**Kick-off: caged indoor inspection drone**

Inspection firms and plant owners send people into tanks, boilers and ship holds to look for cracks and corrosion. They want a small caged drone that goes in first. We will sell it with training and spares, at 300 a year.

**Access.** It must fly level through a 500 mm round manway. Keep it within 400 mm wide, 350 mm long and 250 mm high, and within 2.0 kg ready to fly.

**Flight.** Ten minutes from a full battery. The crew flies to jobs by airline, so each battery must stay within the 100 Wh cabin limit. They change it at the manway without tools.

**Knocks.** Crews fly at up to 2.5 m/s and will meet flat walls at that speed. The drone should fly on. A broken piece of the cage must be replaceable on site with pocket tools in 15 minutes.

**Seeing.** There is no daylight and no satellite signal. We need 4K video from straight up to straight down, swept end to end within 3 seconds, and at least 9,000 lm on board.

**Mapping.** Our software is tied to one LiDAR, so that is fixed:
- 65 x 65 x 60 mm and 265 g
- 9 to 27 V, 6.5 W
- four M3 threads on 36 x 48 mm, 5 mm deep
- M12 plug on one side

It also holds the drone's position, so keep vibration away from it.

**Control.** The pilot stands outside with a 2.4 GHz link. Stopping the motors must not depend on the computer that runs the mapping.

**Surroundings.** Indoors and dry, with rust dust and soot.

**Making it.** We are a small aircraft-systems builder with an assembly hall, machining, sheet cutting and printing. The usual outside suppliers do castings, mouldings, pressings, composites, finishing and circuit boards.

Please come back with a layout, the sums behind it, and a plain list of what it does not meet.

---

**What the manway and the wall ask for**

I start with the knock. At 2.0 kg and 2.5 m/s the drone carries 6.3 J. The cage has to stop it before a panel reaches a propeller, so I allow 6 mm. That gives 2.5² / (2 × 0.006) = 520 m/s² on average. A springy cage peaks at twice that, 1,040 m/s², and everything inside must hold on at that figure.

The manway shapes the plan. A square-cornered box at the limits, 400 x 350 mm, has a diagonal of 531 mm and jams in a 500 mm hole. The corners must be cut off.

Four 127 mm propellers at x ±102.5 and y ±77 suit this plan. They leave 9 mm to the side panels and 11.5 mm to the end panels. A ball-shaped cage would roll along walls nicely, but round these rotors it would be at least 2 × 128 + 127 = 383 mm high, against 250 allowed. I choose a low cage of flat panels: two sides, a rear, two front cheeks and eight sloping facets. The front stays open for camera and lamps, and the middle of roof and floor stays open for the sensors.

**Rotors below, sensors above**

With propellers above the arms, the discs would lie at about z 110 and cut through the lamps and the camera's mounts, which need the front at that height. So the motors hang under a single main plate, and the propellers turn at about z 60. The plate's top, at z 86, is then free for electronics, LiDAR and camera.

Each rotor gives 4.5 N in hover at 0.05 N m, and 11.8 N at full speed at 0.13 N m. The 2207 motors are good for 0.08 N m continuously and 0.15 N m at peak. Four at full speed lift 47 N, or 2.4 times the weight at the 2.0 kg limit.

The main plate is 4 mm phenolic laminate with arms 18 mm wide. At the cover screw near an arm's root, 62.6 mm from the motor, the section modulus is 15.4 × 4² / 6 = 41 mm³. Full thrust gives 11.8 × 62.6 / 41 = 18 MPa. Even tripled at the hole's edge, that is about half the laminate's 100 MPa. A knock's load on the arms has still to be worked out.

I weighed carbon laminate, which is some five times as strong. It also conducts and screens radio, and this frame lies close to live terminals and two 2.4 GHz antennas. Phenolic insulates and lets the signal through. The price appears in the cage.

**A cage that comes apart with snips**

The panels are 2 mm laminate, routed from sheet, so 300 sets need no tooling and every inside corner gets a cutter's radius. Moulded nylon clips join them along the folds. A cable tie round each leg passes through a slot in the panel and draws its edge into the clip. The two kinds of fold differ by 2 degrees, so one clip serves both. There are 32 in each drone, 9,600 a year, and that pays for a mould. So do eight fittings, 2,400 a year, which tie the walls to two 3 mm carriers clamped under the motor screws.

A head-on knock of the 1.8 kg drone makes 1.8 × 1,040 = 1,870 N, or 940 N on each of the two carrier outriggers behind the cheeks. That bar is 5.5 mm wide and 3 mm thick, with a modulus of 15 mm³ and a lever of 16 mm at the motor pad. At 100 MPa, with the direct load along the bar included, it carries about 90 N. In a sideways knock the lever is 26 mm, and the outriggers there carry only about 55 N each. The cage does not take the full-speed knock; what speed it does take is still to be calculated.

**The battery and ten minutes**

Hover needs 4 × 0.05 × 1,822 rad/s = 364 W at the shafts, or 455 W from the battery if motors and controllers reach 80 per cent. The lamps take 59 W and the boards about 30 W, so I count on 550 W. Five cells of 5.2 Ah hold 96 Wh, as much as the cabin limit sensibly allows.

The battery slides in from the rear, between printed bay sides on four turned aluminium posts. A hard spacer sets its centre 23 mm ahead of the rotors' middle, to balance the LiDAR at the tail. The strap across the rear posts must hold 0.54 × 1,040 = 560 N in a tail-first knock. I estimate it at 360 N, so it must become wider, with a longer lap, and then be tested. The plug hangs behind the strap and serves as the isolator.

**Looking up and down**

The camera is a drum on a cross axis. Hung from the servo alone, its 36 g would load the horn with 37 N in a knock, some 25 mm out. So the other end runs in a 688 ball bearing, and dowels in the cradle line bearing and servo up. Even with its centre 10 mm off the axis the camera needs 0.004 N m, and the servo gives 0.1 continuously. A lug in a curved groove stops it 3 degrees past each end. The video cable passes through the hollow trunnion and twists over a free length of 90 mm.

Lamps that tilt with the camera would have to swing their heat sinks and fans as well. I fix two pods instead, with LEDs facing 21 and 75 degrees above and below level. Sixteen LEDs of 655 lm give 10,480 lm. Each pod turns 30 W into light and heat on a finned aluminium sink with a 25 mm fan. A thermistor turns the pod down from 80 °C.

The LiDAR leans back 30 degrees, so it looks up over the front and down behind the tail. LiDAR and camera bar each stand on four silicone dampers, with two safety pins each in case a damper tears out.

**Boards and leads**

The power board gives each of its outlets its own fuse. The battery's unfused pins sit under an insulating cap. Motor stop and sticks run from the radio straight to the flight controller; the computer handles mapping, video and the camera's tilt. The antenna cables are taped along two stays to the rear motors. The electronics cover has notches open below, so it goes on after all the boards, over plugged leads.

**Making and building**

Seventeen printed shapes, at 300 to 1,200 a year each, are nylon PA12 powder prints: hoods, brackets, pods and the camera's housing. Bearing seats, dowel holes and the hub's flat are machined afterwards, because a raw print is too rough for them. Posts, tilt hub and trunnion are turned; the heat sinks are milled. Motors, propellers, speed controllers, servo, sensors, dampers, ties and the warning label are bought.

Motors and carriers go on the main plate first, then speed controllers, posts and boards. LiDAR, camera bar and pods are built on the bench and set on from above. Cover, bay, propellers and cage follow, and the battery comes last. For service, the cage is snipped open where needed.

**Check against the brief**

- Size: met, 358 x 312 x 198 mm over clips and ties, of 400 x 350 x 250 allowed.
- Manway: met. The plan fits a circle of about 422 mm, and the front view one of 409 mm.
- Mass: not shown yet. I count on 1.8 kg of the 2.0 allowed, but parts and leads must be added up and weighed.
- Ten minutes: missed. 96 Wh at 550 W is 10.5 minutes to empty; keeping a fifth in reserve leaves 8.4, so I expect a shortfall in practice. Ten need 0.8 × 96 / (10 / 60) = 461 W, so larger, slower propellers and their motors have to be worked out, in a wider and longer cage that still keeps within 400 x 350 mm. About six inches fit beside the battery bay: 455 × 5 / 6 + 59 + 30 = 468 W, still just too much, so the blades must be more efficient as well, and a hover test has to prove the ten minutes.
- Battery: met, 96 Wh, changed by hand.
- Flying at 2.5 m/s: to be tested.
- Flat wall at 2.5 m/s: missed. The outriggers carry about a tenth of the load head-on and a seventeenth sideways. Wider outriggers in carbon are the first change to try, if they don't screen the antennas.
- Cage repair in 15 minutes: to be tested. Panels, clips and fittings need only snips and ties. A broken carrier also means undoing motor and antenna screws, and may take longer; if so, the outriggers must become separate pieces.
- 4K video, up to down: met, 180 degrees in 2 s.
- Light: 10,480 lm by the LEDs' rating, of 9,000 asked. Hot LEDs give less, so light and temperature are to be tested with the pods warmed through; if they fall short, the sinks must grow.
- LiDAR fit: met. Its M3 x 6 screws reach 3.5 mm into the 5 mm threads, and five cells give 15 to 21 V. Its vibration is to be tested.
- 2.4 GHz link: fitted; its reach into a steel tank is to be tested.
- Motor stop without the computer: met by the wiring.
- Dust: to be tested. The cover's mesh has 2.8 mm holes and does not seal off the boards behind it, so these need a protective lacquer, not in the model yet, before they are fitted, with contacts and barometer masked.

There are three more weak spots. A rod or pipe can reach a propeller through the open middle of roof or floor. So can a hand that lifts or catches the drone, and a grille fine enough for fingers would cost thrust that the flight time can't spare. The drone must start and land standing on its cage, and nobody may touch it until the rotors have stopped. The cage's rims are only 6 mm wide, too narrow for a label, so a yellow one of 26 x 70 mm on the electronics cover says this and warns of rods, in view through the open roof. The manual and the training repeat it. The hazard stays open: a coarse grille has to be tried, and please tell me whether your crews can work by this rule. The camera bar sits only 3 mm behind the cage's front on soft dampers, and may touch the wall in a hard knock. The stop alone takes 6 mm, so the cheeks must move forward until bar and lamps stay clear; how far depends on the dampers' sway. The LiDAR's cable arches at about two diameters, where five are usual, so it needs an angled plug or a thinner lead.

**Bare propellers, hard walls and a short flight**

The model below does not yet have the cheeks further forward, the stronger outriggers and strap, the easier LiDAR cable, the boards' lacquer or the larger propellers. Cheeks, outriggers, strap, cable and lacquer hold up its release; the larger propellers do too, unless you accept a shorter flight.

design.py (build123d, millimetres) builds the pieces and their assembly, and ends with product, the parts list, where each made piece names the folder of its shop programs. Its other words: bodies: what moves as one, the first standing still; joins: how the copies of a body hold; joints: a tree, each at 0 in the pose drawn; flexible: thin and springy; cables: drawn only; order: each copy with the way it comes from, and how far; show: about six seconds of the product at work; in_place: wound, tied or threaded where it sits; yearly: how many are made in a year; spec: the ratings, loads, sizes and flows of such a product; drives: what moves each axis; tools: tool points with their payload; balances: it walks, flies, swims or balances. Part 1 of 4:

FILE: design.py
import math
from itertools import product as combinations

from build123d import *


# ---- Cage: x across, y lengthwise, heights from its middle
CAGE_Z = 98.8                    # middle of the cage above the floor
SIDE_X, END_Y = 176, 153         # middle planes of the side and end panels
APEX = 95                        # height of the fold at a side panel's peak
SLOPE_X, SLOPE_Y = 13, 15        # fall of the roof toward the sides and the ends
SIDE_REACH, END_REACH = 113, 127  # outer edges of the uprights
PANEL = 2                        # laminate thickness
FOLD_GAP = 4                     # a panel's edge stands this far from the fold
RIM, UPRIGHT, EDGE_BAR, BRACE = 6, 5, 4, 3
ROUTED = 1.2                     # corner radius of routed outlines
SIDE_CLIPS = (8, 108)            # y of the clips on a side fold
CORNER_CLIP, PEAK_CLIP, BROW_CLIP, WING_CLIP = 123, 9.5, 102, 86.5  # x of the clips on an end fold
BROW_X, WING_X = 97, 81.5        # inner edges of a cheek's upper window and lower wing
BROW_LOW, WING_TOP = 39, -20     # where they leave the upright
ROOF_NOSE, FLOOR_NOSE = (99, 64), (87.5, 77)
FACET_TIP, FACET_NODE = (168, 4), (94, 71)
REAR_NODE, REAR_POST_X = (51, 15.5), 65.5
BRACE_Z = 59                     # the diagonals run into the uprights at this height

# ---- Clips, fittings and ties
CLIP_WIDTH, CLIP_LEG, JAW, CLIP_SLOT = 8, 11.5, 2.7, 2.3
CLIP_HALF_ANGLE, KNUCKLE, KNUCKLE_GROOVE = 51.8, 3.4, 0.7
TIE_WIDTH, TIE_THICK, TIE_GRIP = 2.5, 1, 4.7
TIE_SPAN, FITTING_TIE_SPAN = 3, 6
TIE_HEAD = (4.2, 3.6, 4.4)
TIE_SLOT, TIE_WAY = (4.2, 1.5), (3.1, 1.3)  # in a panel, in a clip
DRAFT = 1                        # of the moulded clips and fittings
FITTING_X, FITTING_Y = 123, 109  # places of the fittings on the end and side uprights
FITTING_LENGTH, FITTING_HEIGHT, FITTING_WIDTH = 17.5, 15.5, 8
FITTING_SEAT = 10                # the carrier's tip ends this far from the panel
FITTING_TIE_Z = 5

# ---- Frame
PLATE_TOP, PLATE, CARRIER = 86, 4, 3
MOTOR_X, MOTOR_Y = 102.5, 77
ARM_ANGLE, ARM_WIDTH, MOTOR_PAD = 33, 18, 12  # arm outline
SPINE, WAIST, TAIL = 39, 48, 35  # half widths of the main plate
SPINE_FRONT, TAIL_END = -111, 137
OUTLINE = [(SPINE + 6, SPINE_FRONT - 16), (SPINE + 6, SPINE_FRONT - 4), (SPINE, SPINE_FRONT + 8), (SPINE, -97), (WAIST, -89), (WAIST, 42), (TAIL, 66), (TAIL, TAIL_END - 6), (TAIL - 3, TAIL_END)]
WINDOWS = [(-18, 18, -92, -33), (-10, 10, -18, 18), (-22, 22, 23, 44), (-14, 14, 58, 66), (16, 29, 87, 101), (-29, -16, 87, 101),
           (23, 32, -77, -39), (-32, -23, -77, -39), (-34, -22, -12, 14)]  # they save weight and let the cooling air out
STAY_WIDTH, STAY_ROOT, STAY_TIP = 8, (TAIL - 3, TAIL_END - 4), (MOTOR_X - 4, MOTOR_Y)  # from the tail to each rear motor
TAPE_AT, TAPE = 38, (15, 0.5)    # along a stay; width and thickness
ARM_LENGTH, TONGUE, BEAM = 85, 13, (48, 13, 2, 15)  # a pod's beam: inward, outward, front, rear
OUTRIGGER_ANGLE, OUTRIGGER_SPREAD, OUTRIGGER_WIDTH = 50, 20, 5.5
CLEAR_M2, CLEAR_M3, PILOT, COUNTERSINK = 2.6, 3.4, 1.7, 6.72
PLAY = 0.3                       # between a printed or moulded face and what it must clear
LEAD_IN = 0.5                    # chamfer of the holes that the dampers are pulled into
WALL = 1.6                       # printed covers

# ---- Rotors: heights from the motor's mounting face toward the propeller
MOTOR_BOLT_CIRCLE = 16           # the 16 x 16 pattern of 2207 motors
BELL_D, BELL_FROM, BELL_TO = 28.5, 6.3, 19
MOTOR_BEARINGS = (1.5, 11)
PROP_D, PROP_HUB_D, PROP_HUB = 127, 13.5, 7
BLADE = [(4.5, 6, 2.2, 38, 0, 3.8), (13, 9.5, 1.9, 37, 0.3, 3.7), (23, 14, 1.5, 30, 0.8, 3.3), (35, 16, 1.2, 22, 0.8, 2.6),
         (47, 14, 1, 17, 0, 1.9), (57, 9.5, 0.8, 14, -1.5, 1.4), (PROP_D / 2, 3, 0.5, 12, -4, 1.2)]  # radius, chord, thickness, angle, sweep, height
ROTORS = {"front left": (-1, -1, 183), "front right": (1, -1, -31), "rear right": (1, 1, 88), "rear left": (-1, 1, 0)}  # side, end, blade angle

# ---- AMASS plugs: width, thickness, engagement, pin, pitch, poles
XT90, XT30, MR30 = (20.8, 10.4, 11, 4.5, 10.9, 2), (10.2, 5.2, 6, 2, 5, 2), (12.4, 5.2, 6, 2, 3.5, 3)
XT90_LENGTHS, XT30_LENGTHS, MR30_LENGTHS = (21, 20), (11, 4), (10, 8)  # of the half with pins, and of the other behind its nose
XT30_SETBACK = 8.05              # from the board socket's shoulder to its solder pins

# ---- Speed controllers: along the arm from the motor
ESC_COVER = (16, 60, 21, 16.5)   # from, to, width, height
ESC_CREASE, ESC_LEAN = 8, 1.2    # above the crease the cover's sides lean in
ESC_SCREWS = [(18.8, 6.6), (62.6, 0)]  # the first stands beside the motor's leads, the second in an ear
ESC_BOARD = (22, 56, 17, 4.5)    # from, to, width, height
MOTOR_PLUG_X, ESC_WIRES = 34, 4.6  # the plug's mouth; the supply wires lie so far from the middle

# ---- Battery bay
POST_X, POST_FRONT, POST_REAR = 28.5, -103, 35
POST_D, POST_LENGTH, SHORT_POST_LENGTH, SHORT_POST_Y = 5, 45, 15, 108
POST_THREAD = 7.5
SLEEVE, BAY_FLOOR = 8, 2
RAIL, RAIL_HEIGHT, RAIL_DROP = 4.5, 3, 2  # inside each bay side; the upper one passes under the screw heads
STOP_FROM, STOP_TO, STOP_THICK, STOP_SAG = 9, 35, 3, 1.2
FLOOR_EYE = 18                   # round hole in the middle of the floor
BATTERY = (46, 136, 42)
SPACER, SPACER_WALL, GUSSET = (32, 11), 2, 2.5  # width and depth of the hard stop that sets the battery back to balance the aircraft
BUMPER, BUMPER_SQUEEZE = (28, 3, 22), 1  # on the spacer's face: in a knock the battery moves 2 at most
LEAD_BOOT, LEAD_Z, LEAD_DROOP = (8, 5), 3.5, 45  # diameter and length of the boots that grip the battery's leads; their height and slope
ROOF_PAD = (8, 22, 4)            # above the battery between the screws, squeezed by a quarter
STRAP_Z, STRAP_WIDTH, STRAP, STRAP_LAP = 18.5, 16, 1.2, 36  # above the bay floor
BUCKLE_X, BUCKLE_SPAN, BUCKLE_WIRE = 18.5, 5.5, 1.5  # the strap's buckle: its middle, from bar to bar, and its section
LOOP_Z, LOOP = 32, (10, 0.6, 20, 18)  # the battery's pull loop: width, thickness, glued length, reach
SOCKET_Y = 78                    # a finger's breadth behind the strap
CAPACITOR_X, CAPACITOR_D, CAPACITOR_LENGTH, CAPACITOR_DROP = 39.5, 16, 31.5, 12
HOLDER_EARS = [(2.5, s * 12.5) for s in (-1, 1)]
LINER_X, LINER_D = -4.3, 10      # the holder lines the hole for its leads
FLOW_Y, FLOW_SCREW = 110, 10     # downward sensor

# ---- Electronics
COVER_X, COVER_FRONT, COVER_REAR, COVER_HEIGHT = 38, -92, 58, 34
COVER_EARS = [(s * 42.5, y) for s in (-1, 1) for y in (-82, 30)]
MESH_AT, MESH_PITCH, MESH_COUNT = (9, -58), 4, (10, 13)
MESH_PATCHES = (7.6, 32, 36)     # diameter and spacing of the four closed patches
WARNING_LABEL, LABEL_AT = (26, 70, 0.25), (21, 11)  # on the cover's top, in view through the open roof
SIDE_NOTCHES = [(-68, -48, 10.5), (-22, 22, 16.5)]  # from, to, height, for the plugs of pods and arms
FRONT_NOTCH, REAR_NOTCH = (-25, 22, 21), (-19, 19, 23)  # for the camera bar's leads; for the board's tongue and the leads to the tail
BOARD = 1.6
POWER_BOARD, POWER_TONGUE = (60, -26, 56), (30, 94.5)  # width, front, rear; width and end of the tongue for the battery's socket
POWER_LIFT, FLIGHT_LIFT, DRIVER_LIFT, STACK_GAP = 15, 6, 2.4, 8  # standoffs, and an M3 nut under the driver board
STANDOFF, STUD = 5.5, 6          # across flats; length of a standoff's own thread
STACK = 30.5                     # flight controller hole pattern
STACK_HOLES = [(x * STACK / 2, y * STACK / 2) for x in (-1, 1) for y in (-1, 1)]
SOCKET_HOLES = [(-15, 51), (15, 51), (0, SOCKET_Y + 12)]
SOCKET_LAND, TERMINAL_CAP, TERMINAL_EAR = 9.5, (26, 15, 4.6), 2  # a battery pin's solder land; the cap over both, and its ear's thickness
TERMINAL_PEGS, PEG_HOLE = [(s * 9, SOCKET_Y + 11) for s in (-1, 1)], 2.5
DRIVER_Y, DRIVER_BOARD = -58, (58, 60)
DRIVER_HOLES = [(x * 24.5, y * 25.5) for x in (-1, 1) for y in (-1, 1)]
OUTLET_Y = 10                    # the speed controllers' sockets, under both edges of the power board
POWER_PLUGS = {"radio": (-15.2, 37), "flight": (-5.5, 37), "computer": (5.5, 37), "lidar": (14.5, 37), "lights": (-24.3, 47), "capacitor": (24.3, 47)}
MICRO_FIT = (3, 6, 17.5)         # the last two face forward: pitch, and from their pins to the crimps and to the plug's tail
DRIVER_LEADS = {"supply": (-24, 16, 5.4), "dimming": (24, 16, 3.6)}  # middle and pitch of the holes for two plug leads
POD_SOCKET_X, POD_PITCH = 23.8, 2  # JST PH, at both edges of the driver board
POD_PINS = ["A+", "A-", "FAN+", "FAN-", "PTC IN", "PTC OUT", "B+", "B-"]  # from pin 1; A and B are the pod's two strings
GROMMET = 1.5                    # flange of the flight controller's
LIDAR_PORT, COVER_GROMMET = (-4, 25), (6.5, 11, 14)  # bore, groove and flange of the slit grommet; the hole passes the cable's two small plugs
TIE_POST, LIDAR_TIE_DROP, JACKET_DROP = (2.5, 5), 6.5, 10.5  # the post's section; its tie and the jacket's end lie so far under the cover's top
RADIO_X, RADIO_WIDTH = -25.5, 24
RADIO_STEPS = [(-56, -47, 13), (-47, -33, 16.5), (-33, -7.5, 13.5), (-7.5, 16, 18.5), (16, 23, 13)]  # from, to, height of the hood
RADIO_NOSE, RADIO_SHOULDER = 2, 2.2  # the nose is so much narrower each side; the high steps fall so far to the left
RADIO, RADIO_FINS, BLOWER = (20, -45, 14.2, 5.5), 5.8, (20, 5)  # width, front, rear, height
RADIO_SCREWS = (RADIO_STEPS[0][0] + 3.5, RADIO_STEPS[-1][1] - 3.5)
RADIO_PORT_Y = 6

# ---- Antennas: out from a rear motor between its outriggers
ANTENNA_FOOT, ANTENNA_LEAN = 57, 37
ANTENNA, ANTENNA_SLEEVE = (22, 98, 1.6), (78, 0.7)  # the sleeve's end and thickness
TRESTLE_OUTER, TRESTLE_INNER, TRESTLE_BACK = 53, 26, 33

# ---- LiDAR
LIDAR_Y, LIDAR_Z, LIDAR_LEAN = 90.5, 120.5, 30
LIDAR_SIZE, LIDAR_WALL, LIDAR_SHOULDER, LIDAR_NECK, DOME_R, DOME_FLAT = 65, 22.5, 31, 38.5, 21, 0.7
LIDAR_HOLES = [(x * 18, y * 24) for x in (-1, 1) for y in (-1, 1)]  # 36 x 48, M3
LIDAR_SOCKET_Z, PLUG_LENGTH, PLUG_NUT, LIDAR_FIN_PITCH, LIDAR_CABLE = 15, 36, 9, 6.8, 6.4
BALL_DAMPERS = [(s * 24.5, y) for s in (-1, 1) for y in (76, 127)]
BALL_DAMPER = (18, 10, 7, 3)     # body, gap, neck, upper plate
DAMPER_LIP, DAMPER_WALL = 1.5, 1.2
PIN_PLAY, PIN_BARB, PIN_HEAD, PIN_FLOAT = 0.1, 0.4, 1, 0.5  # two pins each keep LiDAR and camera bar on their dampers in a crash
WASHER, WASHER_THROAT, WASHER_FLARE = 1.5, 0.85, 20  # a pin's C-washer: thickness, throat as a share of the groove's diameter, lead-in angle
WEDGE_TOP = 2.5

# ---- Camera bar: x as in the product, y and z from the tilt axis
TILT_Y, TILT_Z = -133, 113       # at every tilt the bar stays 3 behind the cage's front
BAR_R, BAR_FLAT, BAR_FOOT, BAR_BACK = 20, 16, -21, 26
CAMERA_FROM, CAMERA_TO, CAMERA_SPLIT, LENS_X, LENS_D = -12, 24, 8, 5.5, 14
MODULE_Y, MODULE_SCREW, CAP_SCREW_Z = -5, 9, 14.2
SENSOR_FROM, SENSOR_TO, SENSOR_TOP, SENSOR_BEVEL = -56, -13, 18.5, 4
FISHEYE, RANGER, RANGER_RECESS = (-39, -4), (-22, -3), 0.7
BACK_LUG, LUG_EYE = (-24, -10.5, 21.5), (-21.5, -18.5)  # from, to and top of the lug on the cradle's back; its eye
SENSOR_BOARD_Y, SENSOR_SCREWS = -9, [(-49, 6), (-29, -11.3)]
BACK_SCREWS, BACK, SENSOR_PORT = [(-36, 14), (-50, -17), (-24, -17)], 2.4, (-28, -8)
CHEEK_FROM, CHEEK_TO, CHEEK_R, CHEEK_FLAT, FLANGE = 25.5, 30.5, 20.5, 16.5, 2.2
FLANGE_SCREWS = [(2, 16.5), (8, -16.5)]
DOWEL, DOWEL_GRIP, DOWEL_HOLE = (2, 8), 4.5, 5  # ISO 2338; so much of it stands in the cradle's blind holes
HOUSING_DOWELS, DOWEL_BOSS = [(23.5, 8), (23.5, -15)], 5  # they line the idler bearing up with the servo
SERVO_FACE, SERVO, SERVO_NOSE = 33, (22, 34, 12), 8
SERVO_SCREWS, SERVO_DOWELS = [[(y, s * 3.3) for s in (-1, 1)] for y in (22.5, 11)]
DOWEL_SLOT = (0.4, 2.03)         # the servo's second dowel stands in a slot: between its centres, and its width
SERVO_STEP, SERVO_END, HOOD_STEP, HOOD_WALL = 42, 56.5, 1.5, 1.2
HOOD = [(27.5, -12.5), (27.5, 7.5), (-10, 7.5), (-12.5, -5.5), (-7, -12.5)]  # y and z of the servo's hood, beyond its step
SERVO_LEADS, LEAD_SLOT = (48, -2), 3  # x and z at which they leave the servo's back; width of the hood's slot
FLANGE_BOSS, FLANGE_SINK = (7, 1.2), 0.6  # a boss round the upper screw; both heads are sunk
HORN_D, HORN, HORN_CIRCLE = 16, 3, 12
HUB_FLANGE, HUB_COLLAR_D, HUB_D, HUB_SHAFT, HUB_FLAT, HUB_SCREW_X = 2.5, 8, 6, 4.5, 2.4, 20
SPIGOT, HUB_PILOT, PILOT_PLAY = (6, 1), 2, 0.03  # the hub centres in the horn by a spigot, and in the camera by its collar
TILT_BEARING, BOND = (8, 16, 5), 0.08  # 688, and the play of its bonded seat
JOURNAL_PLAY, END_FLOAT = 0.02, 0.4  # the idler floats on its journal, as the servo locates the camera
TRUNNION_SEAT, TRUNNION_PRESS, TRUNNION_LENGTH, TRUNNION_COLLAR_D, TRUNNION_BORE = 9, 0.08, 5.5, 10.4, 5.5
CABLE_SLEEVE = (4.4, 5.4, 13)
VIDEO_CABLE = 1.8                # twenty loose 42 AWG micro-coaxial wires in a PTFE wrap, as made for swivel hinges
VIDEO_SOCKET, VIDEO_PLUG = (14, -3.5), (3, 1, 11)  # x and z on the module's back; the plug passes endwise through the sleeve
VIDEO_SLOT, VIDEO_GRIP = 1.2, 0.04  # the plug's tongue is so much wider than the socket's slot
CAMERA_TIE_X, HOUSING_TIE = -1.6, (-27, 13.5)  # the video cable is tied on the tilt axis in the camera, and at this x and y under the sensor housing's roof
LUG_R, LUG_WIDTH, LUG_ARC = 12, 2.6, 16
TILT_RANGE, TILT_OVERRUN = 90, 3
BAR_DAMPERS = [(-26.5, -5.5), (38.5, -5.5), (-9.5, 33), (20, 33)]
BAR_DAMPER = (10, 6, 5.5, 2.5)   # body, gap, neck, upper plate

# ---- Light pods: x along the pod, -y forward
POD_X, POD_Y, POD_Z, POD_YAW = 79, -130.5, 101.5, 12
POD_END, POD_HALF, POD_NOSE, POD_BACK = 19, 13, 18.5, 13
POD_TOP, GUARD_TOP, GUARD_BOTTOM = 15.8, 16.2, -18.2
FACETS = [(21, 16, 1.5), (75, 15.5, -2.5)]  # angle above level, distance from the axis, place of the LEDs along it
POD_RIB = (1.4, 18)              # along the front ridge: width, reach
POD_WALL, END_WALL, POD_SCREWS = 1, 1.2, [(-6, 9.5), (6, 9.5)]
LED, LED_HEIGHT, LED_PITCH = 5, 0.7, 10
LED_BOARD, LED_PADS = (23, 8, 0.8), [(10, -1.6), (10, 1.6)]  # plus and minus lie at the pod's outer end
SINK_DEPTH = POD_WALL + PLAY + LED_HEIGHT + LED_BOARD[2]  # the sink's facets lie this far under the housing's
SINK_LENGTH, SINK_HALF, SINK_ROOT = LED_BOARD[0], 14.3, 2.5
SINK_SLOT, SINK_PITCH, SINK_FLOOR, SINK_SLOTS = 1.5, 2.5, 5.3, 8
POD_FAN = (25, 6, 3)             # size, thickness, corner radius
POD_LID, LID_WALL, LID_RIM = (36, 30.4), 1.2, 1.8
LID_SCREWS, LID_THREAD = [(0, s * 12.2) for s in (-1, 1)], 5
LID_WINDOW, LID_TIE_Z = (12.5, 16.5, 10), -5  # from, to, half height; the lower half is open to the lid's edge
THERMISTOR, THERMISTOR_AT = (0.6, 8, 3.6), (7, -11.6)

UP = (Align.CENTER, Align.CENTER, Align.MIN)
DOWN = (Align.CENTER, Align.CENTER, Align.MAX)
CUT = Mode.SUBTRACT
BOTH = (-1, 1)
PLATE_BOTTOM = PLATE_TOP - PLATE
FLOOR_TOP = PLATE_BOTTOM - POST_LENGTH
BATTERY_Y = POST_FRONT - SLEEVE / 2 + STOP_THICK + SPACER[1] + BUMPER[1] - BUMPER_SQUEEZE
BATTERY_REAR = BATTERY_Y + BATTERY[1]
TAN_X, TAN_Y = math.tan(math.radians(SLOPE_X)), math.tan(math.radians(SLOPE_Y))
POSTS = [(s * POST_X, y) for s in BOTH for y in (POST_FRONT, POST_REAR)]


# ---------------------------------------------------------------- Sketching aids

def polar(radius, angle, centre=(0, 0)):
    return centre[0] + radius * math.cos(math.radians(angle)), centre[1] + radius * math.sin(math.radians(angle))


def inset(points, gaps):
    """A counter-clockwise polygon with each edge moved inward by its gap; an edge whose gap is None is dropped."""
    lines = []
    for a, b, gap in zip(points, [*points[1:], points[0]], gaps):
        if gap is not None:
            way = (Vector(b) - Vector(a)).normalized()
            lines.append((Vector(a) + Vector(-way.Y, way.X) * gap, way))
    meets = [p + u * ((q - p).cross(v).Z / u.cross(v).Z) for (p, u), (q, v) in zip([lines[-1], *lines], lines)]
    return [(m.X, m.Y) for m in meets]


def outline(points, mode=Mode.ADD):
    Polygon(*points, align=None, mode=mode)


def patch(x0, x1, y0, y1, radius=0, mode=Mode.ADD):
    """A rectangle between its limits."""
    with Locations(((x0 + x1) / 2, (y0 + y1) / 2)):
        if radius:
            RectangleRounded(abs(x1 - x0), abs(y1 - y0), radius, mode=mode)
        else:
            Rectangle(abs(x1 - x0), abs(y1 - y0), mode=mode)


def block(x0, x1, y0, y1, z0, z1, mode=Mode.ADD):
    """A box between its limits."""
    with Locations(((x0 + x1) / 2, (y0 + y1) / 2, (z0 + z1) / 2)):
        Box(abs(x1 - x0), abs(y1 - y0), abs(z1 - z0), mode=mode)


def bar(a, b, width, mode=Mode.ADD):
    """A round-ended bar between two points."""
    SlotCenterPoint(((a[0] + b[0]) / 2, (a[1] + b[1]) / 2), b, width, mode=mode)


def rounds(axis, spots, diameter, start, end, mode=Mode.ADD):
    """Bosses or holes along an axis, from start to end; spots give the other two coordinates in the order x, y, z."""
    turn = {"x": (0, 90, 0), "y": (90, 0, 0), "z": (0, 0, 0)}[axis]
    k = "xyz".index(axis)
    with Locations(*[(*spot[:k], (start + end) / 2, *spot[k:]) for spot in spots]):
        Cylinder(diameter / 2, abs(end - start), rotation=turn, mode=mode)


def corners(sketch):
    """The vertices of a sketch at which its outline turns sharply."""
    found = []
    for vertex in sketch.vertices():
        ways = [e.tangent_at(t) for e in sketch.edges() for t in (0, 1) if (e.position_at(t) - Vector(vertex)).length < 1e-5]
        if len(ways) == 2 and ways[0].cross(ways[1]).length > 0.02:
            found.append(vertex)
    return found


def lattice(opening, bars, radius=ROUTED):
    """The windows that bars (from, to, width) leave of an opening."""
    with BuildSketch() as windows:
        outline(opening)
        for a, b, width in bars:
            bar(a, b, width, CUT)
        fillet(corners(windows), radius)
    return windows.sketch


def turned(profile):
    """The half section (radius, z) of a round piece."""
    with BuildSketch(Plane.XZ) as section:
        outline(profile)
    return section.sketch


def across(y):
    """The plane across the product at y, with x and z as its axes; its normal points forward."""
    return Plane.XZ.offset(-y)


def lead_in(plane, diameter, size=0.4):
    """Chamfers the mouth of a bore; the plane's normal points out of it."""
    with Locations(plane):
        Cone(diameter / 2 - 0.1, diameter / 2 + size, size + 0.1, align=DOWN, mode=CUT)


def damper_holes(spots, damper, start, end):
    """Holes for the necks of dampers, with a lead-in at start, where their heads enter."""
    rounds("z", spots, damper[2], start, end, CUT)
    for spot in spots:
        lead_in(Plane((*spot, start), z_dir=(0, 0, start - end)), damper[2], LEAD_IN)


# ---------------------------------------------------------------- Keyed plugs: they meet at z = 0, the half with pins above

def poles(kind):
    """From minus, at -x, to plus."""
    *_, pitch, count = kind
    return [((k - (count - 1) / 2) * pitch, 0) for k in range(count)]


def keyed(kind, less=0):
    """The shell's section; its corners are cut at minus."""
    width, thick = kind[:2]
    with BuildSketch() as section:
        Rectangle(width - 2 * less, thick - 2 * less)
        chamfer(section.vertices().group_by(Axis.X)[0], thick / 3 - less / 2)
    return section.sketch


def shroud(kind, length):
    _, thick, reach, pin, *_ = kind
    with BuildPart() as male:
        extrude(keyed(kind), amount=length)
        extrude(keyed(kind, thick / 10), amount=reach + 0.2, mode=CUT)
        rounds("z", poles(kind), pin, 1, reach + 0.2)
    return male.part


def nose(kind, length):
    _, thick, reach, pin, *_ = kind
    with BuildPart() as female:
        extrude(keyed(kind), amount=-length)
        extrude(keyed(kind, thick / 10), amount=reach)
        rounds("z", poles(kind), pin, 0, reach, CUT)
    return female.part


# ---------------------------------------------------------------- Cage geometry, in its upper right rear eighth

def roof(x, y):
    return Vector(x, y, APEX + (SIDE_X - x) * TAN_X - y * TAN_Y)


ROOF_PLANE = Plane(roof(SIDE_X, 0), x_dir=(0, 1, -TAN_Y), z_dir=(TAN_X, TAN_Y, 1))
SIDE_PLANE = Plane((SIDE_X, 0, 0), x_dir=(0, 1, 0), z_dir=(1, 0, 0))
END_PLANE = Plane((0, END_Y, 0), x_dir=(1, 0, 0), z_dir=(0, -1, 0))
SIDE_LEGS = (Vector(0, -TAN_Y, -1).normalized(), ROOF_PLANE.y_dir)  # from a fold into the wall, and into the roof
END_LEGS = (Vector(-TAN_X, 0, -1).normalized(), ROOF_PLANE.z_dir.cross(Vector(-1, 0, TAN_X)).normalized())


def flip(vector, signs):
    return Vector(*(v * s for v, s in zip(vector, signs)))


def flat(x, y):
    """A point of the roof, in the flat of its facet."""
    point = ROOF_PLANE.to_local_coords(roof(x, y))
    return point.X, point.Y


def in_cage(plane, signs):
    """The place of a piece that is symmetric about its plane, mirrored into another eighth of the cage."""
    x, y = flip(plane.x_dir, signs), flip(plane.y_dir, signs)
    return Plane(flip(plane.origin, signs) + Vector(0, 0, CAGE_Z), x_dir=x, z_dir=x.cross(y)).location


def side_seats():
    return [(roof(SIDE_X, y), SIDE_LEGS) for y in SIDE_CLIPS]


def end_seats(inner):
    return [(roof(x, END_Y), END_LEGS) for x in (CORNER_CLIP, inner)]


def tie_slots(plane, seats, leg, signs=(1, 1, 1)):
    """Where the ties of these clips pass through a panel."""
    places = []
    for point, legs in seats:
        way = flip(legs[leg], signs)
        centre = plane.to_local_coords(flip(point, signs) + way * (FOLD_GAP + TIE_SPAN + TIE_SLOT[1] / 2))
        places.append(Location((centre.X, centre.Y), 90 + math.degrees(math.atan2(way.dot(plane.y_dir), way.dot(plane.x_dir)))))
    return places


def fitting_slots(at):
    low = PLATE_TOP + FITTING_TIE_Z - CAGE_Z
    return [Location((at, z)) for z in (low - TIE_SLOT[1] / 2, low + FITTING_TIE_SPAN + TIE_SLOT[1] / 2)]


def fitting_pad(at, mode=Mode.ADD):
    """The widening of an upright behind a fitting."""
    patch(at - FITTING_WIDTH / 2 - 0.5, at + FITTING_WIDTH / 2, PLATE_TOP - CAGE_Z, PLATE_TOP - CAGE_Z + FITTING_HEIGHT, mode=mode)


def peaked(reach, edge, peak):
    """The six-cornered fold line of a wall."""
    return [(reach, -edge), (reach, edge), (0, peak), (-reach, edge), (-reach, -edge), (0, -peak)]


# ---------------------------------------------------------------- Cage

def wall(fold, fitting, bars, slots):
    """A side or rear panel: a rim with two uprights, braced by bars."""
    with BuildPart() as panel:
        with BuildSketch() as blank:
            outline(inset(fold, [0, FOLD_GAP, FOLD_GAP] * 2))
            outline(inset(fold, [UPRIGHT, FOLD_GAP + RIM, FOLD_GAP + RIM] * 2), CUT)
            fitting_pad(fitting)
            mirror(about=Plane.YZ)
            for a, b, width in bars:
                bar(a, b, width)
            fillet(corners(blank), ROUTED + 0.3)
            with Locations(*slots, *fitting_slots(fitting), *fitting_slots(-fitting)):
                SlotOverall(*TIE_SLOT, mode=CUT)
        extrude(amount=PANEL / 2, both=True)
    return panel.part


def make_side_panel():
    fold = peaked(SIDE_REACH, roof(SIDE_X, SIDE_REACH).Z, APEX)
    corner, peak = SIDE_REACH - UPRIGHT / 2, APEX - FOLD_GAP - RIM / 2
    bars = [((-corner, s * (BRACE_Z - 3)), (corner, -s * (BRACE_Z - 3)), BRACE + 0.5) for s in BOTH] + [((0, -peak), (0, peak), BRACE)]
    slots = [p for y, z in combinations(BOTH, BOTH) for p in tie_slots(SIDE_PLANE, side_seats(), 0, (1, y, z))]
    return wall(fold, FITTING_Y, bars, slots)


def make_rear_panel():
    fold = peaked(END_REACH, roof(END_REACH, END_Y).Z, roof(0, END_Y).Z)
    (x, z), corner, into_rim = REAR_NODE, END_REACH - UPRIGHT / 2, FOLD_GAP + RIM / 2
    post_top = z - (z + BRACE_Z) * (REAR_POST_X - x) / (corner - x)
    bars = [((-x, z), (x, z), BRACE + 0.2), ((0, z), (0, roof(0, END_Y).Z - into_rim), BRACE)]
    for s in BOTH:
        bars += [((s * x, z), (s * corner, way * BRACE_Z), BRACE) for way in BOTH]
        bars += [((s * REAR_POST_X, post_top - 0.5), (s * REAR_POST_X, into_rim - roof(REAR_POST_X, END_Y).Z), BRACE - 0.4)]
    slots = [p for x, z in combinations(BOTH, BOTH) for p in tie_slots(END_PLANE, end_seats(PEAK_CLIP), 0, (x, 1, z))]
    return wall(fold, FITTING_X, bars, slots)


def make_cheek_panel():
    """An upright with a small window above and a braced wing below."""
    inner = END_REACH - UPRIGHT
    top = lambda x: roof(x, END_Y).Z
    brow = [(END_REACH, BROW_LOW - 1), (END_REACH, top(END_REACH)), (BROW_X, top(BROW_X)), (BROW_X, BROW_LOW + 6.5)]
    wing = [(END_REACH, -top(END_REACH)), (END_REACH, WING_TOP + 1), (WING_X, WING_TOP - 9), (WING_X, -top(WING_X))]
    opening = inset(wing, [UPRIGHT, EDGE_BAR, EDGE_BAR - 0.3, FOLD_GAP + RIM + 0.5])
    with BuildPart() as panel:
        with BuildSketch() as blank:
            outline(inset(brow, [0, FOLD_GAP, 0, 0]))
            outline(inset(wing, [0, 0, 0, FOLD_GAP]))
            patch(inner, END_REACH, WING_TOP - 5, BROW_LOW + 5)
            fitting_pad(FITTING_X)
            outline(inset(brow, [UPRIGHT, FOLD_GAP + RIM, 2.7, 2.7]), CUT)
            fillet(corners(blank), ROUTED + 0.3)
            add(lattice(opening, [(opening[0], opening[2], BRACE)], 2), mode=CUT)
            with Locations(*tie_slots(END_PLANE, end_seats(BROW_CLIP), 0), *tie_slots(END_PLANE, end_seats(WING_CLIP), 0, (1, 1, -1)), *fitting_slots(FITTING_X)):
                SlotOverall(*TIE_SLOT, mode=CUT)
        extrude(amount=PANEL / 2, both=True)
    return panel.part


def facet(inner_edge, rims, braces, inner_clip, radius=ROUTED):
    """A roof or floor panel between a side fold and an end fold; turned over, it serves the mirrored corner."""
    fold = [flat(*p) for p in [(SIDE_X, FACET_TIP[1]), (SIDE_X, SIDE_REACH), (END_REACH, END_Y), *inner_edge, FACET_TIP]]
    opening = inset(fold, [FOLD_GAP + RIM, EDGE_BAR, FOLD_GAP + RIM, *rims, None])
    with BuildPart() as panel:
        with BuildSketch() as blank:
            outline(inset(fold, [FOLD_GAP, 0, FOLD_GAP, 0, 0, 0]))
            fillet(corners(blank), ROUTED)
            add(lattice(opening, [(flat(*a), opening[k], BRACE) for a, k in braces], radius), mode=CUT)
            with Locations(*tie_slots(ROOF_PLANE, side_seats() + end_seats(inner_clip), 1)):
                SlotOverall(*TIE_SLOT, mode=CUT)
        extrude(amount=PANEL / 2, both=True)
    return panel.part


def make_rear_facet():
    x, y = FACET_NODE
    return facet([(5, END_Y), (5, END_Y - 8)], [None, EDGE_BAR], [((x + 2, y - 3), 1), ((x - 3, y + 1), 2)], PEAK_CLIP)


def make_front_roof_facet():
    return facet([(BROW_X, END_Y), ROOF_NOSE], [EDGE_BAR + 0.5, EDGE_BAR], [((ROOF_NOSE[0] + 3, ROOF_NOSE[1] + 2), 1)], BROW_CLIP, 2 * ROUTED)


def make_front_floor_facet():
    return facet([(WING_X, END_Y), FLOOR_NOSE], [EDGE_BAR, EDGE_BAR], [((FLOOR_NOSE[0] + 6, FLOOR_NOSE[1] - 2.5), 1)], WING_CLIP, 2 * ROUTED)


CLIP_LEGS = [Rot(0, 0, CLIP_HALF_ANGLE), Rot(180, 0, 0) * Rot(0, 0, CLIP_HALF_ANGLE)]  # x along the leg, y out of the cage


def clip_passages(reach=JAW + 1):
    """Two holes and a sunk bed for the tie of one leg, open outward to reach; they flare so that the two slides can draw at right angles."""
    flare = (reach + JAW) * math.tan(math.radians(CLIP_HALF_ANGLE - 45 + DRAFT))
    with BuildPart() as passages:
        with BuildSketch():
            for start in (FOLD_GAP - TIE_WAY[1], FOLD_GAP + TIE_SPAN):
                outline([(start, -JAW - 0.1), (start + TIE_WAY[1], -JAW - 0.1), (start + TIE_WAY[1] + flare, reach), (start, reach)])
            patch(FOLD_GAP, FOLD_GAP + TIE_SPAN, TIE_GRIP - JAW, reach)
        extrude(amount=TIE_WAY[0] / 2, both=True)
    return passages.part


def knuckle_groove(reach=JAW + 1):
    """The half of the groove over the knuckle that runs into one leg's tie passage, open outward to reach."""
    floor, radius, mitre = JAW - KNUCKLE_GROOVE, KNUCKLE - KNUCKLE_GROOVE, 180 - CLIP_HALF_ANGLE
    centre = polar((JAW - KNUCKLE) / math.sin(math.radians(CLIP_HALF_ANGLE)), mitre)
    with BuildPart() as groove:
        with BuildSketch():
            with BuildLine():
                crown = CenterArc(centre, radius, 90, mitre - 90)
                Polyline(crown @ 1, polar(reach / math.sin(math.radians(mitre)), mitre), (FOLD_GAP, reach), (FOLD_GAP, floor), crown @ 0)
            make_face()
        extrude(amount=TIE_WAY[0] / 2, both=True)
    return groove.part


def make_corner_clip():
    """Two slotted legs about a fold; a tie round each leg draws its panel onto the floor of the slot."""
    passages, mitre = [clip_passages(), knuckle_groove()], JAW / math.sin(math.radians(CLIP_HALF_ANGLE))
    tips = [polar(JAW, CLIP_HALF_ANGLE + s * 90, polar(CLIP_LEG, CLIP_HALF_ANGLE)) for s in (1, -1)]
    with BuildPart() as clip:
        with BuildSketch() as section:
            outline([(-mitre, 0), *[(x, -y) for x, y in tips], (mitre, 0), *reversed(tips)])
            fillet(section.vertices().filter_by_position(Axis.Y, -1, 1).sort_by(Axis.X)[-1], 0.5)
            fillet(section.vertices().sort_by(Axis.X)[0], KNUCKLE)
            with Locations(*[Rot(0, 0, s * CLIP_HALF_ANGLE) for s in BOTH]):
                patch(FOLD_GAP, CLIP_LEG + 1, -CLIP_SLOT / 2, CLIP_SLOT / 2, 0.15, CUT)
            fillet(section.vertices().filter_by(lambda v: Vector(v).length > CLIP_LEG), 0.5)
        extrude(amount=CLIP_WIDTH / 2, taper=DRAFT)
        mirror(about=Plane.XY)
        with Locations(*CLIP_LEGS):
            add(passages, mode=CUT)
    return clip.part


def fitting_channel(reach=FITTING_LENGTH + 1):
    """The room between the cheeks and two holes for the upright's tie, open inward to reach."""
    bridge, half = TIE_GRIP - PANEL, TIE_WAY[0] / 2
    with BuildPart() as channel:
        with BuildSketch(Plane.YZ.offset(bridge)):
            patch(CARRIER + 0.3, FITTING_HEIGHT + 1, -2.4, 2.4)
        extrude(amount=reach - bridge, taper=-DRAFT)
        for start in (FITTING_TIE_Z - TIE_WAY[1], FITTING_TIE_Z + FITTING_TIE_SPAN):
            block(-0.1, bridge, start, start + TIE_WAY[1], -half, half)
    return channel.part


def fitting_passages(reach=5):
    """Two holes and a sunk bed for the carrier's tie, open downward to reach."""
    half = TIE_WAY[0] / 2
    with BuildPart() as passages:
        for start in (FITTING_SEAT - TIE_WAY[1], FITTING_SEAT + TIE_SPAN):
            block(start, start + TIE_WAY[1], -reach, CARRIER + 0.4, -half, half)
        block(FITTING_SEAT, FITTING_SEAT + TIE_SPAN, -reach, CARRIER - TIE_GRIP, -half, half)
    return passages.part


def make_cage_fitting():
    """A channel between a carrier's tip and an upright: x runs inward from the panel, y up from the carrier's underside."""
    jaw, ways = TIE_GRIP - CARRIER + 1, [fitting_channel(), fitting_passages()]
    with BuildPart() as fitting:
        with BuildSketch() as side:
            outline([(0, 1), (6, 1), (7.5, -jaw), (FITTING_LENGTH, -jaw), (FITTING_LENGTH, 5), (4, FITTING_HEIGHT - 0.5), (0, FITTING_HEIGHT - 0.5)])
            fillet(side.vertices().filter_by(lambda v: v.X > 1), 1)
            patch(FITTING_SEAT, FITTING_LENGTH + 1, 0, CARRIER + PLAY, mode=CUT)
        extrude(amount=FITTING_WIDTH / 2, taper=DRAFT)
        mirror(about=Plane.XY)
        add(ways, mode=CUT)
    return fitting.part


def cable_tie(span):
    """A tie drawn tight round span x grip, its tail cut off; the head lies on the side of -y."""
    with BuildPart() as tie:
        with BuildSketch():
            patch(-TIE_THICK, span + TIE_THICK, -TIE_THICK, TIE_GRIP + TIE_THICK, TIE_THICK)
            patch(0, span, 0, TIE_GRIP, mode=CUT)
        extrude(amount=TIE_WIDTH / 2, both=True)
        with BuildSketch():
            patch(span - 1.5, span - 1.5 + TIE_HEAD[0], -TIE_HEAD[1], 0, 0.6)
        extrude(amount=TIE_HEAD[2] / 2, both=True)
    return tie.part


def make_clip_tie():
    return cable_tie(TIE_SPAN)


def make_fitting_tie():
    return cable_tie(FITTING_TIE_SPAN)


# ---------------------------------------------------------------- Frame

def arm_place(side, end):
    """At a motor's axis: x runs along the arm toward the middle."""
    return Location((side * MOTOR_X, end * MOTOR_Y), math.degrees(math.atan2(*[-s * v for s, v in zip((end, side), polar(1, ARM_ANGLE)[::-1])])))


def pod_place(side):
    return Location((side * POD_X, POD_Y), side * POD_YAW)


def stay_place(side):
    """At a stay's root: x runs toward the rear motor."""
    (x, y), (tip_x, tip_y) = STAY_ROOT, STAY_TIP
    return Location((side * x, y), math.degrees(math.atan2(tip_y - y, side * (tip_x - x))))


ARMS = [arm_place(side, end) for side, end, _ in ROTORS.values()]
MOTOR_SCREWS = [polar(MOTOR_BOLT_CIRCLE / 2, 45 + 90 * k) for k in range(4)]


def motor_holes():
    Circle(3.5, mode=CUT)
    with Locations(*MOTOR_SCREWS):
        Circle(CLEAR_M3 / 2, mode=CUT)


def make_main_plate():
    """Spine, four arms, two rear stays and two front beams in one plate."""
    dampers, (inward, outward, front, rear) = [(x, TILT_Y + y) for x, y in BAR_DAMPERS], BEAM
    (left, tip), (right, _) = dampers[:2]
    with BuildSketch() as keyway:  # the battery's socket passes one way round only
        add(keyed(XT90, -2 * PLAY))
        fillet(keyway.vertices(), 1.6)
    with BuildPart() as plate:
        with BuildSketch() as blank:
            outline(OUTLINE + [(-x, y) for x, y in reversed(OUTLINE)])
            with Locations(*ARMS):
                patch(0, ARM_LENGTH, -ARM_WIDTH / 2, ARM_WIDTH / 2)
                Circle(MOTOR_PAD)
            for side, x in zip(BOTH, (left, right)):
                patch(x - TONGUE / 2, x + TONGUE / 2, tip - TONGUE / 2, SPINE_FRONT - 10)
                bar((side * STAY_ROOT[0], STAY_ROOT[1]), (side * STAY_TIP[0], STAY_TIP[1]), STAY_WIDTH)
                with Locations(pod_place(side)):
                    patch(-side * inward, side * outward, front, rear)
            patch(left + TONGUE / 2, right - TONGUE / 2, tip - TONGUE, SPINE_FRONT, mode=CUT)  # the camera looks down through this notch
            for window in WINDOWS:
                patch(*window, mode=CUT)
            fillet(corners(blank), 3)
            with Locations((0, SOCKET_Y)):
                add(keyway.sketch, mode=CUT)
            with Locations((0, FLOW_Y)):
                RectangleRounded(10, 13, 2, mode=CUT)
            with Locations((0, TAIL_END - TIE_GRIP - TIE_SLOT[1] / 2)):
                SlotOverall(*TIE_SLOT, mode=CUT)
            with Locations(*ARMS):
                motor_holes()
                with Locations(*ESC_SCREWS):
                    Circle(CLEAR_M2 / 2, mode=CUT)
            with Locations(*[pod_place(side) * Pos(*p) for side in BOTH for p in POD_SCREWS]):
                Circle(CLEAR_M3 / 2, mode=CUT)
            with Locations(*POSTS, *COVER_EARS, *STACK_HOLES, *SOCKET_HOLES, *[(x, DRIVER_Y + y) for x, y in DRIVER_HOLES], *[(s * POST_X, SHORT_POST_Y) for s in BOTH]):
                Circle(CLEAR_M3 / 2, mode=CUT)
            with Locations(*[(CAPACITOR_X + x, y) for x, y in HOLDER_EARS], *[(0, FLOW_Y + s * FLOW_SCREW) for s in BOTH]):
                Circle(CLEAR_M2 / 2, mode=CUT)
            with Locations((CAPACITOR_X + LINER_X, 0)):
                Circle(LINER_D / 2 + PLAY, mode=CUT)
        extrude(amount=-PLATE)
        damper_holes(dampers, BAR_DAMPER, 0, -PLATE)
        damper_holes(BALL_DAMPERS, BALL_DAMPER, 0, -PLATE)
        for spot in STACK_HOLES + SOCKET_HOLES:  # these screws lie flush above the battery
            lead_in(Plane((*spot, -PLATE), z_dir=(0, 0, -1)), CLEAR_M3, (COUNTERSINK - CLEAR_M3) / 2)
    return plate.part


def make_stay_tape():
    """Wound round a stay and the antenna cable that lies on it; z = 0 is the plate's top."""
    half, (length, thick) = STAY_WIDTH / 2, TAPE
    section = [(-half, -PLATE), (half, -PLATE), (half, 0), (0.6, 1.7), (-0.6, 1.7), (-half, 0)]
    with BuildPart() as tape:
        with BuildSketch(Plane.YZ):
            outline(section)
            offset(amount=thick)
            outline(section, CUT)
        extrude(amount=length / 2, both=True)
    return tape.part

def make_cage_carrier():
    """Lies on two motor pads and reaches out to four fittings; z = 0 is its underside."""
    motor = (MOTOR_X, MOTOR_Y)
    ways = [OUTRIGGER_ANGLE + s * OUTRIGGER_SPREAD for s in BOTH]
    tips = [Location((SIDE_X - PANEL / 2, FITTING_Y), 180), Location((FITTING_X, END_Y - PANEL / 2), -90)]
    with BuildPart() as carrier:
        with BuildSketch() as blank:
            patch(MOTOR_X - 3, MOTOR_X + 3, 0, MOTOR_Y)
            with Locations(motor):
                Circle(MOTOR_PAD)
            for way, tip in zip(ways, tips):
                bar(motor, polar(TRESTLE_OUTER + 6, way, motor), OUTRIGGER_WIDTH)
                with Locations(polar(TRESTLE_OUTER, way, motor)):
                    Circle(3.6)
                with Locations(tip):
                    patch(FITTING_SEAT, FITTING_LENGTH + 4, -FITTING_WIDTH / 2, FITTING_WIDTH / 2)
            mirror(about=Plane.XZ)
            offset(amount=ROUTED + 0.4)
            offset(amount=-ROUTED - 0.4)
            for way, tip in zip(ways, tips):
                for end in BOTH:
                    x, y = polar(TRESTLE_OUTER, way, motor)
                    with Locations((x, end * y)):
                        Circle(CLEAR_M2 / 2, mode=CUT)
                    slot = tip * Pos(FITTING_SEAT + TIE_SPAN + TIE_SLOT[1] / 2, 0)
                    with Locations(Location((slot.position.X, end * slot.position.Y), tip.orientation.Z + 90)):
                        SlotOverall(*TIE_SLOT, mode=CUT)
            with Locations(*[arm_place(1, end) for end in BOTH]):
                motor_holes()
        extrude(amount=CARRIER)
    return carrier.part


# ---------------------------------------------------------------- Rotors

def make_motor_base():
    with BuildPart() as base:
        with BuildSketch():
            for spot in MOTOR_SCREWS:
                bar((0, 0), spot, 5.2)
            patch(0, 9, -2.8, 2.8)  # the leads leave over this saddle
        extrude(amount=4)
        Cylinder(6, 15, align=UP)
        rounds("z", [(0, 0)], 7.6, 0, 15, CUT)
        rounds("z", [(0, 0)], 9, 0, MOTOR_BEARINGS[0] + 4, CUT)
        rounds("z", [(0, 0)], 9, MOTOR_BEARINGS[1], 15, CUT)
        rounds("z", MOTOR_SCREWS, 3, 0, 4, CUT)
    return base.part


def make_motor_stator():
    """Twelve wound teeth, 22 across and 7 high."""
    with BuildPart() as stator:
        rounds("z", [(0, 0)], 14.4, 6.5, 13.5)
        with BuildSketch(Plane.YZ.offset(7)):
            patch(-1.7, 1.7, 4.6, 15.4, 1.5)
        coil = extrude(amount=3.4, mode=Mode.PRIVATE)
        with PolarLocations(0, 12):
            add(coil)
            block(10.2, 10.8, -2.2, 2.2, 6.5, 13.5)
        rounds("z", [(0, 0)], 12, 0, 16, CUT)
    return stator.part


def make_motor_bell():
    """The outer rotor with fourteen magnets and six spokes."""
    r = BELL_D / 2
    with BuildPart() as bell:
        revolve(turned([(2, 15), (2.7, 15), (2.7, 16), (5, 16.8), (r - 2.4, 16.8), (r - 1.2, 15.5), (r - 1.2, BELL_FROM), (r - 0.4, BELL_FROM), (r, BELL_FROM + 0.8),
                        (r, 15), (r - 0.7, 17.3), (r - 2.4, BELL_TO - 0.4), (7, BELL_TO - 0.4), (6.5, BELL_TO), (2, BELL_TO)]), Axis.Z)
        with PolarLocations(0, 14):
            block(11.3, r - 1.1, -1.9, 1.9, 6.8, 13.8)
        rounds("z", [polar(9.7, 60 * k) for k in range(6)], 5.4, 16, BELL_TO, CUT)
        with PolarLocations(0, 6):  # each window runs out through the rim
            block(9.7, r + 1, -1.8, 1.8, 17.2, BELL_TO, CUT)
    return bell.part


def make_motor_shaft():
    """Retaining collar, journal and M5 propeller stud."""
    tip = BELL_TO + PROP_HUB + 7.2
    with BuildPart() as shaft:
        revolve(turned([(0, 0.3), (2.7, 0.3), (2.7, MOTOR_BEARINGS[0]), (2, MOTOR_BEARINGS[0]), (2, BELL_TO), (2.5, BELL_TO), (2.5, tip - 0.5), (2, tip), (0, tip)]), Axis.Z)
    return shaft.part


def ring(bore, outside, height):
    with BuildPart() as part:
        Cylinder(outside / 2, height, align=UP)
        Cylinder(bore / 2, height, align=UP, mode=CUT)
    return part.part


def make_motor_bearing_inner():
    return ring(4, 5.6, 4)


def make_motor_bearing_outer():
    return ring(5.7, 9, 4)


def propeller(hand):
    """Three blades; z = 0 bears on the bell, and the air leaves toward +z."""
    with BuildPart() as prop:
        for radius, chord, thickness, angle, sweep, height in BLADE:
            with BuildSketch(Plane.YZ.offset(radius)):
                with Locations((sweep, height)):
                    Ellipse(chord / 2, thickness / 2, rotation=-angle)
        blade = loft(mode=Mode.PRIVATE)
        Cylinder(PROP_HUB_D / 2, PROP_HUB, align=UP)
        with PolarLocations(0, 3):
            add(blade)
        Cylinder(2.55, PROP_HUB, align=UP, mode=CUT)
        if hand < 0:
            mirror(about=Plane.XZ, mode=Mode.REPLACE)
    return prop.part


def make_propeller_cw():
    return propeller(1)


def make_propeller_ccw():
    return propeller(-1)


MOTOR_PLUG = Plane((MOTOR_PLUG_X, 0, ESC_BOARD[3] + MR30[1] / 2), x_dir=(0, 1, 0), z_dir=(-1, 0, 0))


def make_speed_controller():
    """Board and transistors under a heat spreader, with the motor's socket on top"""
    (start, end, width, height), socket = ESC_BOARD, nose(MR30, MR30_LENGTHS[1])
    with BuildPart() as esc:
        block(start, end, -width / 2, width / 2, 0, height - 1)
        block(start + 3, end - 4, 0.5 - width / 2, width / 2 - 0.5, height - 1, height)
        with Locations(MOTOR_PLUG):
            add(socket)
    return esc.part


def make_motor_plug():
    return shroud(MR30, MR30_LENGTHS[0])


def make_controller_cover():
    """A trapezoid hood that straddles the arm; its notches are open below, so it goes on over the plugged leads."""
    (start, end, width, height), wall, (outer, ear) = ESC_COVER, 1.2, ESC_SCREWS
    side = [(start, 0), (end, 0), (end, 6), (end - 7, height), (start + 7, height), (start, 6)]
    half = [(width / 2, -1), (width / 2, ESC_CREASE), (width / 2 - ESC_LEAN, height)]
    section, hulls = half + [(-y, z) for y, z in reversed(half)], []
    for less in (0, wall):
        with BuildPart() as hull:
            with BuildSketch(Plane.XZ):
                outline(inset(side, [-less, *[less] * 5]))
            extrude(amount=width, both=True)
            with BuildSketch(Plane.YZ):
                outline(inset(section, [less, less, -1, less, less, -1]))
            extrude(amount=end + 1, mode=Mode.INTERSECT)
        hulls.append(hull.part)
    with BuildPart() as cover:
        add(hulls[0])
        chamfer(cover.edges().group_by(Axis.Z)[-1].filter_by(Axis.X), 0.6)
        add(hulls[1], mode=CUT)
        for s in BOTH:
            block(start + 2, end - 6, s * (width / 2 - wall), s * width / 2, -3, 0)
            block(end - 3, end + 1, s * 2.6, s * 9, -1, 5, CUT)  # supply and signal wires
        block(start - 1, start + 5, -4, 4, -1, 9.5, CUT)  # the motor's leads, and cooling air
        rounds("z", ESC_SCREWS, 5.2, 0, 6.2)
        block(start + 0.5, outer[0], outer[1] - 2, width / 2 - 0.5, 0, 6)
        block(end - 0.5, ear[0], -2, 2, 0, 6)
        rounds("z", ESC_SCREWS, PILOT, 0, 6.2, CUT)
    return cover.part


# ---------------------------------------------------------------- Battery bay

def post(length, thread):
    with BuildPart() as part:
        Cylinder(POST_D / 2, length, align=UP)
        chamfer(part.edges().filter_by(GeomType.CIRCLE), 0.3)
        if thread is None:
            Cylinder(1.5, length, align=UP, mode=CUT)
        else:
            for end, way in ((0, 1), (length, -1)):
                revolve(turned([(0, end), (1.5, end), (1.5, end + way * thread), (1.25, end + way * thread), (1.25, end + way * (thread + 2)), (0, end + way * (thread + 2.75))]), Axis.Z, mode=CUT)
    return part.part


def make_bay_post():
    return post(POST_LENGTH, POST_THREAD)


def make_short_post():
    """Takes the optional tether module."""
    return post(SHORT_POST_LENGTH, None)


def make_bay_floor():
    """A lattice of four crosses with an eye in the middle; z = 0 is its top."""
    half, front, rear = 20, POST_FRONT + 2, POST_REAR - 2
    cell = (rear - front) / 4
    bars = [((-s * half, front + k * cell), (s * half, front + (k + 1) * cell), 4) for k in range(4) for s in BOTH]
    with BuildPart() as floor:
        with BuildSketch():
            patch(-POST_X - SLEEVE / 2, POST_X + SLEEVE / 2, POST_FRONT - SLEEVE / 2, POST_REAR + SLEEVE / 2, 2.5)
            add(lattice([(-half, front), (half, front), (half, rear), (-half, rear)], bars, 2), mode=CUT)
            with Locations((0, (front + rear) / 2)):
                outline([(half, 0), (0, cell / 2), (-half, 0), (0, -cell / 2)])
                Circle(FLOOR_EYE / 2, mode=CUT)
            with Locations(*POSTS):
                Circle(CLEAR_M3 / 2, mode=CUT)
        extrude(amount=-BAY_FLOOR)
    return floor.part


def sleeves(spots, spans):
    """Square sleeves for the posts, between pairs of heights."""
    for low, high in spans:
        with BuildSketch(Plane.XY.offset(low)) as section:
            with Locations(*spots):
                RectangleRounded(SLEEVE, SLEEVE, 2.5)
        extrude(section.sketch, amount=high - low)


def make_bay_side():
    """A braced wall on two posts, a little lower than they are so that the screws clamp through metal; two rails toward +x stiffen it and guide the battery."""
    spots, clear, top = [(0, POST_FRONT), (0, POST_REAR)], SLEEVE / 2 + 2 * PLAY, POST_LENGTH - PLAY
    front, rear, low, high = POST_FRONT + clear + 3, POST_REAR - clear - 3, 4, top - 4
    middle = (front + rear) / 2
    bars = [((a, low), (b, high), 4) for end in (front, rear) for a, b in ((end, middle), (middle, end))]
    with BuildPart() as side:
        with BuildSketch(Plane.YZ):
            patch(POST_FRONT, POST_REAR, 0, top)
            for y in (POST_FRONT, POST_REAR):
                patch(y - clear, y + clear, STOP_FROM - PLAY, STOP_TO + PLAY, mode=CUT)
            add(lattice([(front, low), (rear, low), (rear, high), (front, high)], bars, 2), mode=CUT)
        extrude(amount=1, both=True)
        sleeves(spots, [(0, STOP_FROM - PLAY), (STOP_TO + PLAY, top)])
        with BuildSketch(Plane.XY, Plane.XY.offset(top - RAIL_DROP - RAIL_HEIGHT)):
            outline([(0, POST_FRONT), (RAIL - 1.5, POST_FRONT), (RAIL, POST_FRONT + SLEEVE), (RAIL, POST_REAR - SLEEVE), (RAIL - 1.5, POST_REAR), (0, POST_REAR)])
        extrude(amount=RAIL_HEIGHT)
        rounds("z", spots, POST_D + 2 * PLAY, 0, POST_LENGTH, CUT)
    return side.part


def make_bay_stop():
    """The battery's front stop, notched at both sides; a hollow spacer behind it takes the battery's knock, and gussets lead it to the posts. y = 0 runs through the posts."""
    spots, notch, middle = [(s * POST_X, 0) for s in BOTH], 14.5, (STOP_FROM + STOP_TO) / 2
    half, back = SPACER[0] / 2, STOP_THICK - SLEEVE / 2
    face = back + SPACER[1]
    with BuildPart() as stop:
        with BuildSketch(across(-SLEEVE / 2)):
            with BuildLine():
                Polyline((-18, STOP_FROM), (-POST_X, STOP_FROM), (-POST_X, STOP_TO), (POST_X, STOP_TO), (POST_X, STOP_FROM), (18, STOP_FROM))
                ThreePointArc((18, STOP_FROM), (0, STOP_FROM - STOP_SAG), (-18, STOP_FROM))
            make_face()
            for s in BOTH:
                bar((s * 24, middle), (s * 40, middle), notch, CUT)
        extrude(amount=-STOP_THICK)
        sleeves(spots, [(STOP_FROM, middle - notch / 2), (middle + notch / 2, STOP_TO)])
        with BuildSketch(Plane.XY.offset(STOP_FROM)):  # spacer and gussets
            patch(-half, half, back, face)
        extrude(amount=STOP_TO - STOP_FROM)
        with BuildSketch(Plane.XY.offset(STOP_FROM), Plane.XY.offset(STOP_TO - GUSSET)):
            outline([(2 - POST_X, back), (POST_X - 2, back), (POST_X - 2, SLEEVE / 2), (half, face), (-half, face), (2 - POST_X, SLEEVE / 2)])
        extrude(amount=GUSSET)
        chamfer(stop.faces().sort_by(Axis.Y)[-1].edges().filter_by(Axis.X), 1)
        with BuildSketch():
            for s in BOTH:
                patch(s * SPACER_WALL / 2, s * (half - SPACER_WALL), back, face - SPACER_WALL, 1.5)
        extrude(amount=POST_LENGTH, mode=CUT)
        rounds("z", spots, POST_D + 2 * PLAY, 0, POST_LENGTH, CUT)
    return stop.part


def make_battery_bumper():
    with BuildPart() as bumper:
        with BuildSketch(Plane.XZ):
            RectangleRounded(BUMPER[0], BUMPER[2], 3)
        extrude(amount=BUMPER[1])
    return bumper.part


def make_battery():
    """Each lead leaves through a moulded boot that grips its jacket."""
    d, length = LEAD_BOOT
    with BuildPart() as battery:
        with BuildSketch(Plane.XZ):
            patch(-BATTERY[0] / 2, BATTERY[0] / 2, 0, BATTERY[2], 5)
        extrude(amount=-BATTERY[1])
        fillet(battery.edges().filter_by(Plane.XZ), 2)
        with BuildSketch(Plane((0, BATTERY[1], LEAD_Z), x_dir=(1, 0, 0), z_dir=(0, *polar(1, -LEAD_DROOP)))):
            with Locations(*poles(XT90)):
                Circle(d / 2)
        extrude(amount=length, both=True)
    return battery.part


def make_pull_loop():
    """Webbing glued to both sides of the battery; y = 0 is the battery's rear face."""
    (width, thick, glued, reach), half = LOOP, BATTERY[0] / 2
    with BuildPart() as loop:
        with BuildSketch():
            patch(-half - thick, half + thick, -2 * glued, reach + thick, reach - 2 + thick)
            patch(-half, half, -2 * glued, reach, reach - 2, CUT)
            patch(-2 * half, 2 * half, -2 * glued, -glued, mode=CUT)
        extrude(amount=width / 2, both=True)
    return loop.part


def make_roof_pad():
    with BuildPart() as pad:
        Box(*ROOF_PAD, align=DOWN)
    return pad.part


def make_battery_strap():
    """Runs from one rear post to the other behind the battery and draws it onto the bumper; its long end turns back round the buckle and is lapped on itself."""
    corner, rear, turn = BATTERY[0] / 2 - 0.4, BATTERY_REAR, BUCKLE_WIRE / 2 + STRAP
    inner, outer = [BUCKLE_X + s * BUCKLE_SPAN / 2 for s in BOTH]
    with BuildPart() as strap:
        with BuildSketch():
            with Locations((POST_X, POST_REAR)):
                Circle(POST_D / 2 + STRAP)
            bar((POST_X, POST_REAR), (corner, rear + STRAP / 2), STRAP)
            with Locations((POST_X, POST_REAR)):
                Circle(POST_D / 2, mode=CUT)
            mirror(about=Plane.YZ)
            patch(-corner, inner, rear, rear + STRAP)
            patch(inner - turn - STRAP_LAP, inner, rear, rear + 2 * STRAP)
            patch(outer, corner, rear, rear + STRAP)
            with Locations((inner, rear + turn), (outer, rear + turn)):
                Circle(turn)
        extrude(amount=STRAP_WIDTH / 2, both=True)
        with BuildSketch(across(rear + turn)):
            with Locations((BUCKLE_X, 0)):
                RectangleRounded(BUCKLE_SPAN + BUCKLE_WIRE, STRAP_WIDTH + 2 * (PLAY + BUCKLE_WIRE), BUCKLE_WIRE)
                Rectangle(BUCKLE_SPAN - BUCKLE_WIRE, STRAP_WIDTH + 2 * PLAY, mode=CUT)
        extrude(amount=BUCKLE_WIRE / 2, both=True)
    return strap.part


def make_battery_socket():
    """Hangs from the power board by two solder pins; z = 0 is its mouth, above the battery's way."""
    length, shell = XT90_LENGTHS[0], shroud(XT90, XT90_LENGTHS[0])
    with BuildPart() as socket:
        add(shell)
        rounds("z", poles(XT90), XT90[3], length, length + BOARD + 1.4)
    return socket.part


def make_battery_plug():
    return nose(XT90, XT90_LENGTHS[1])
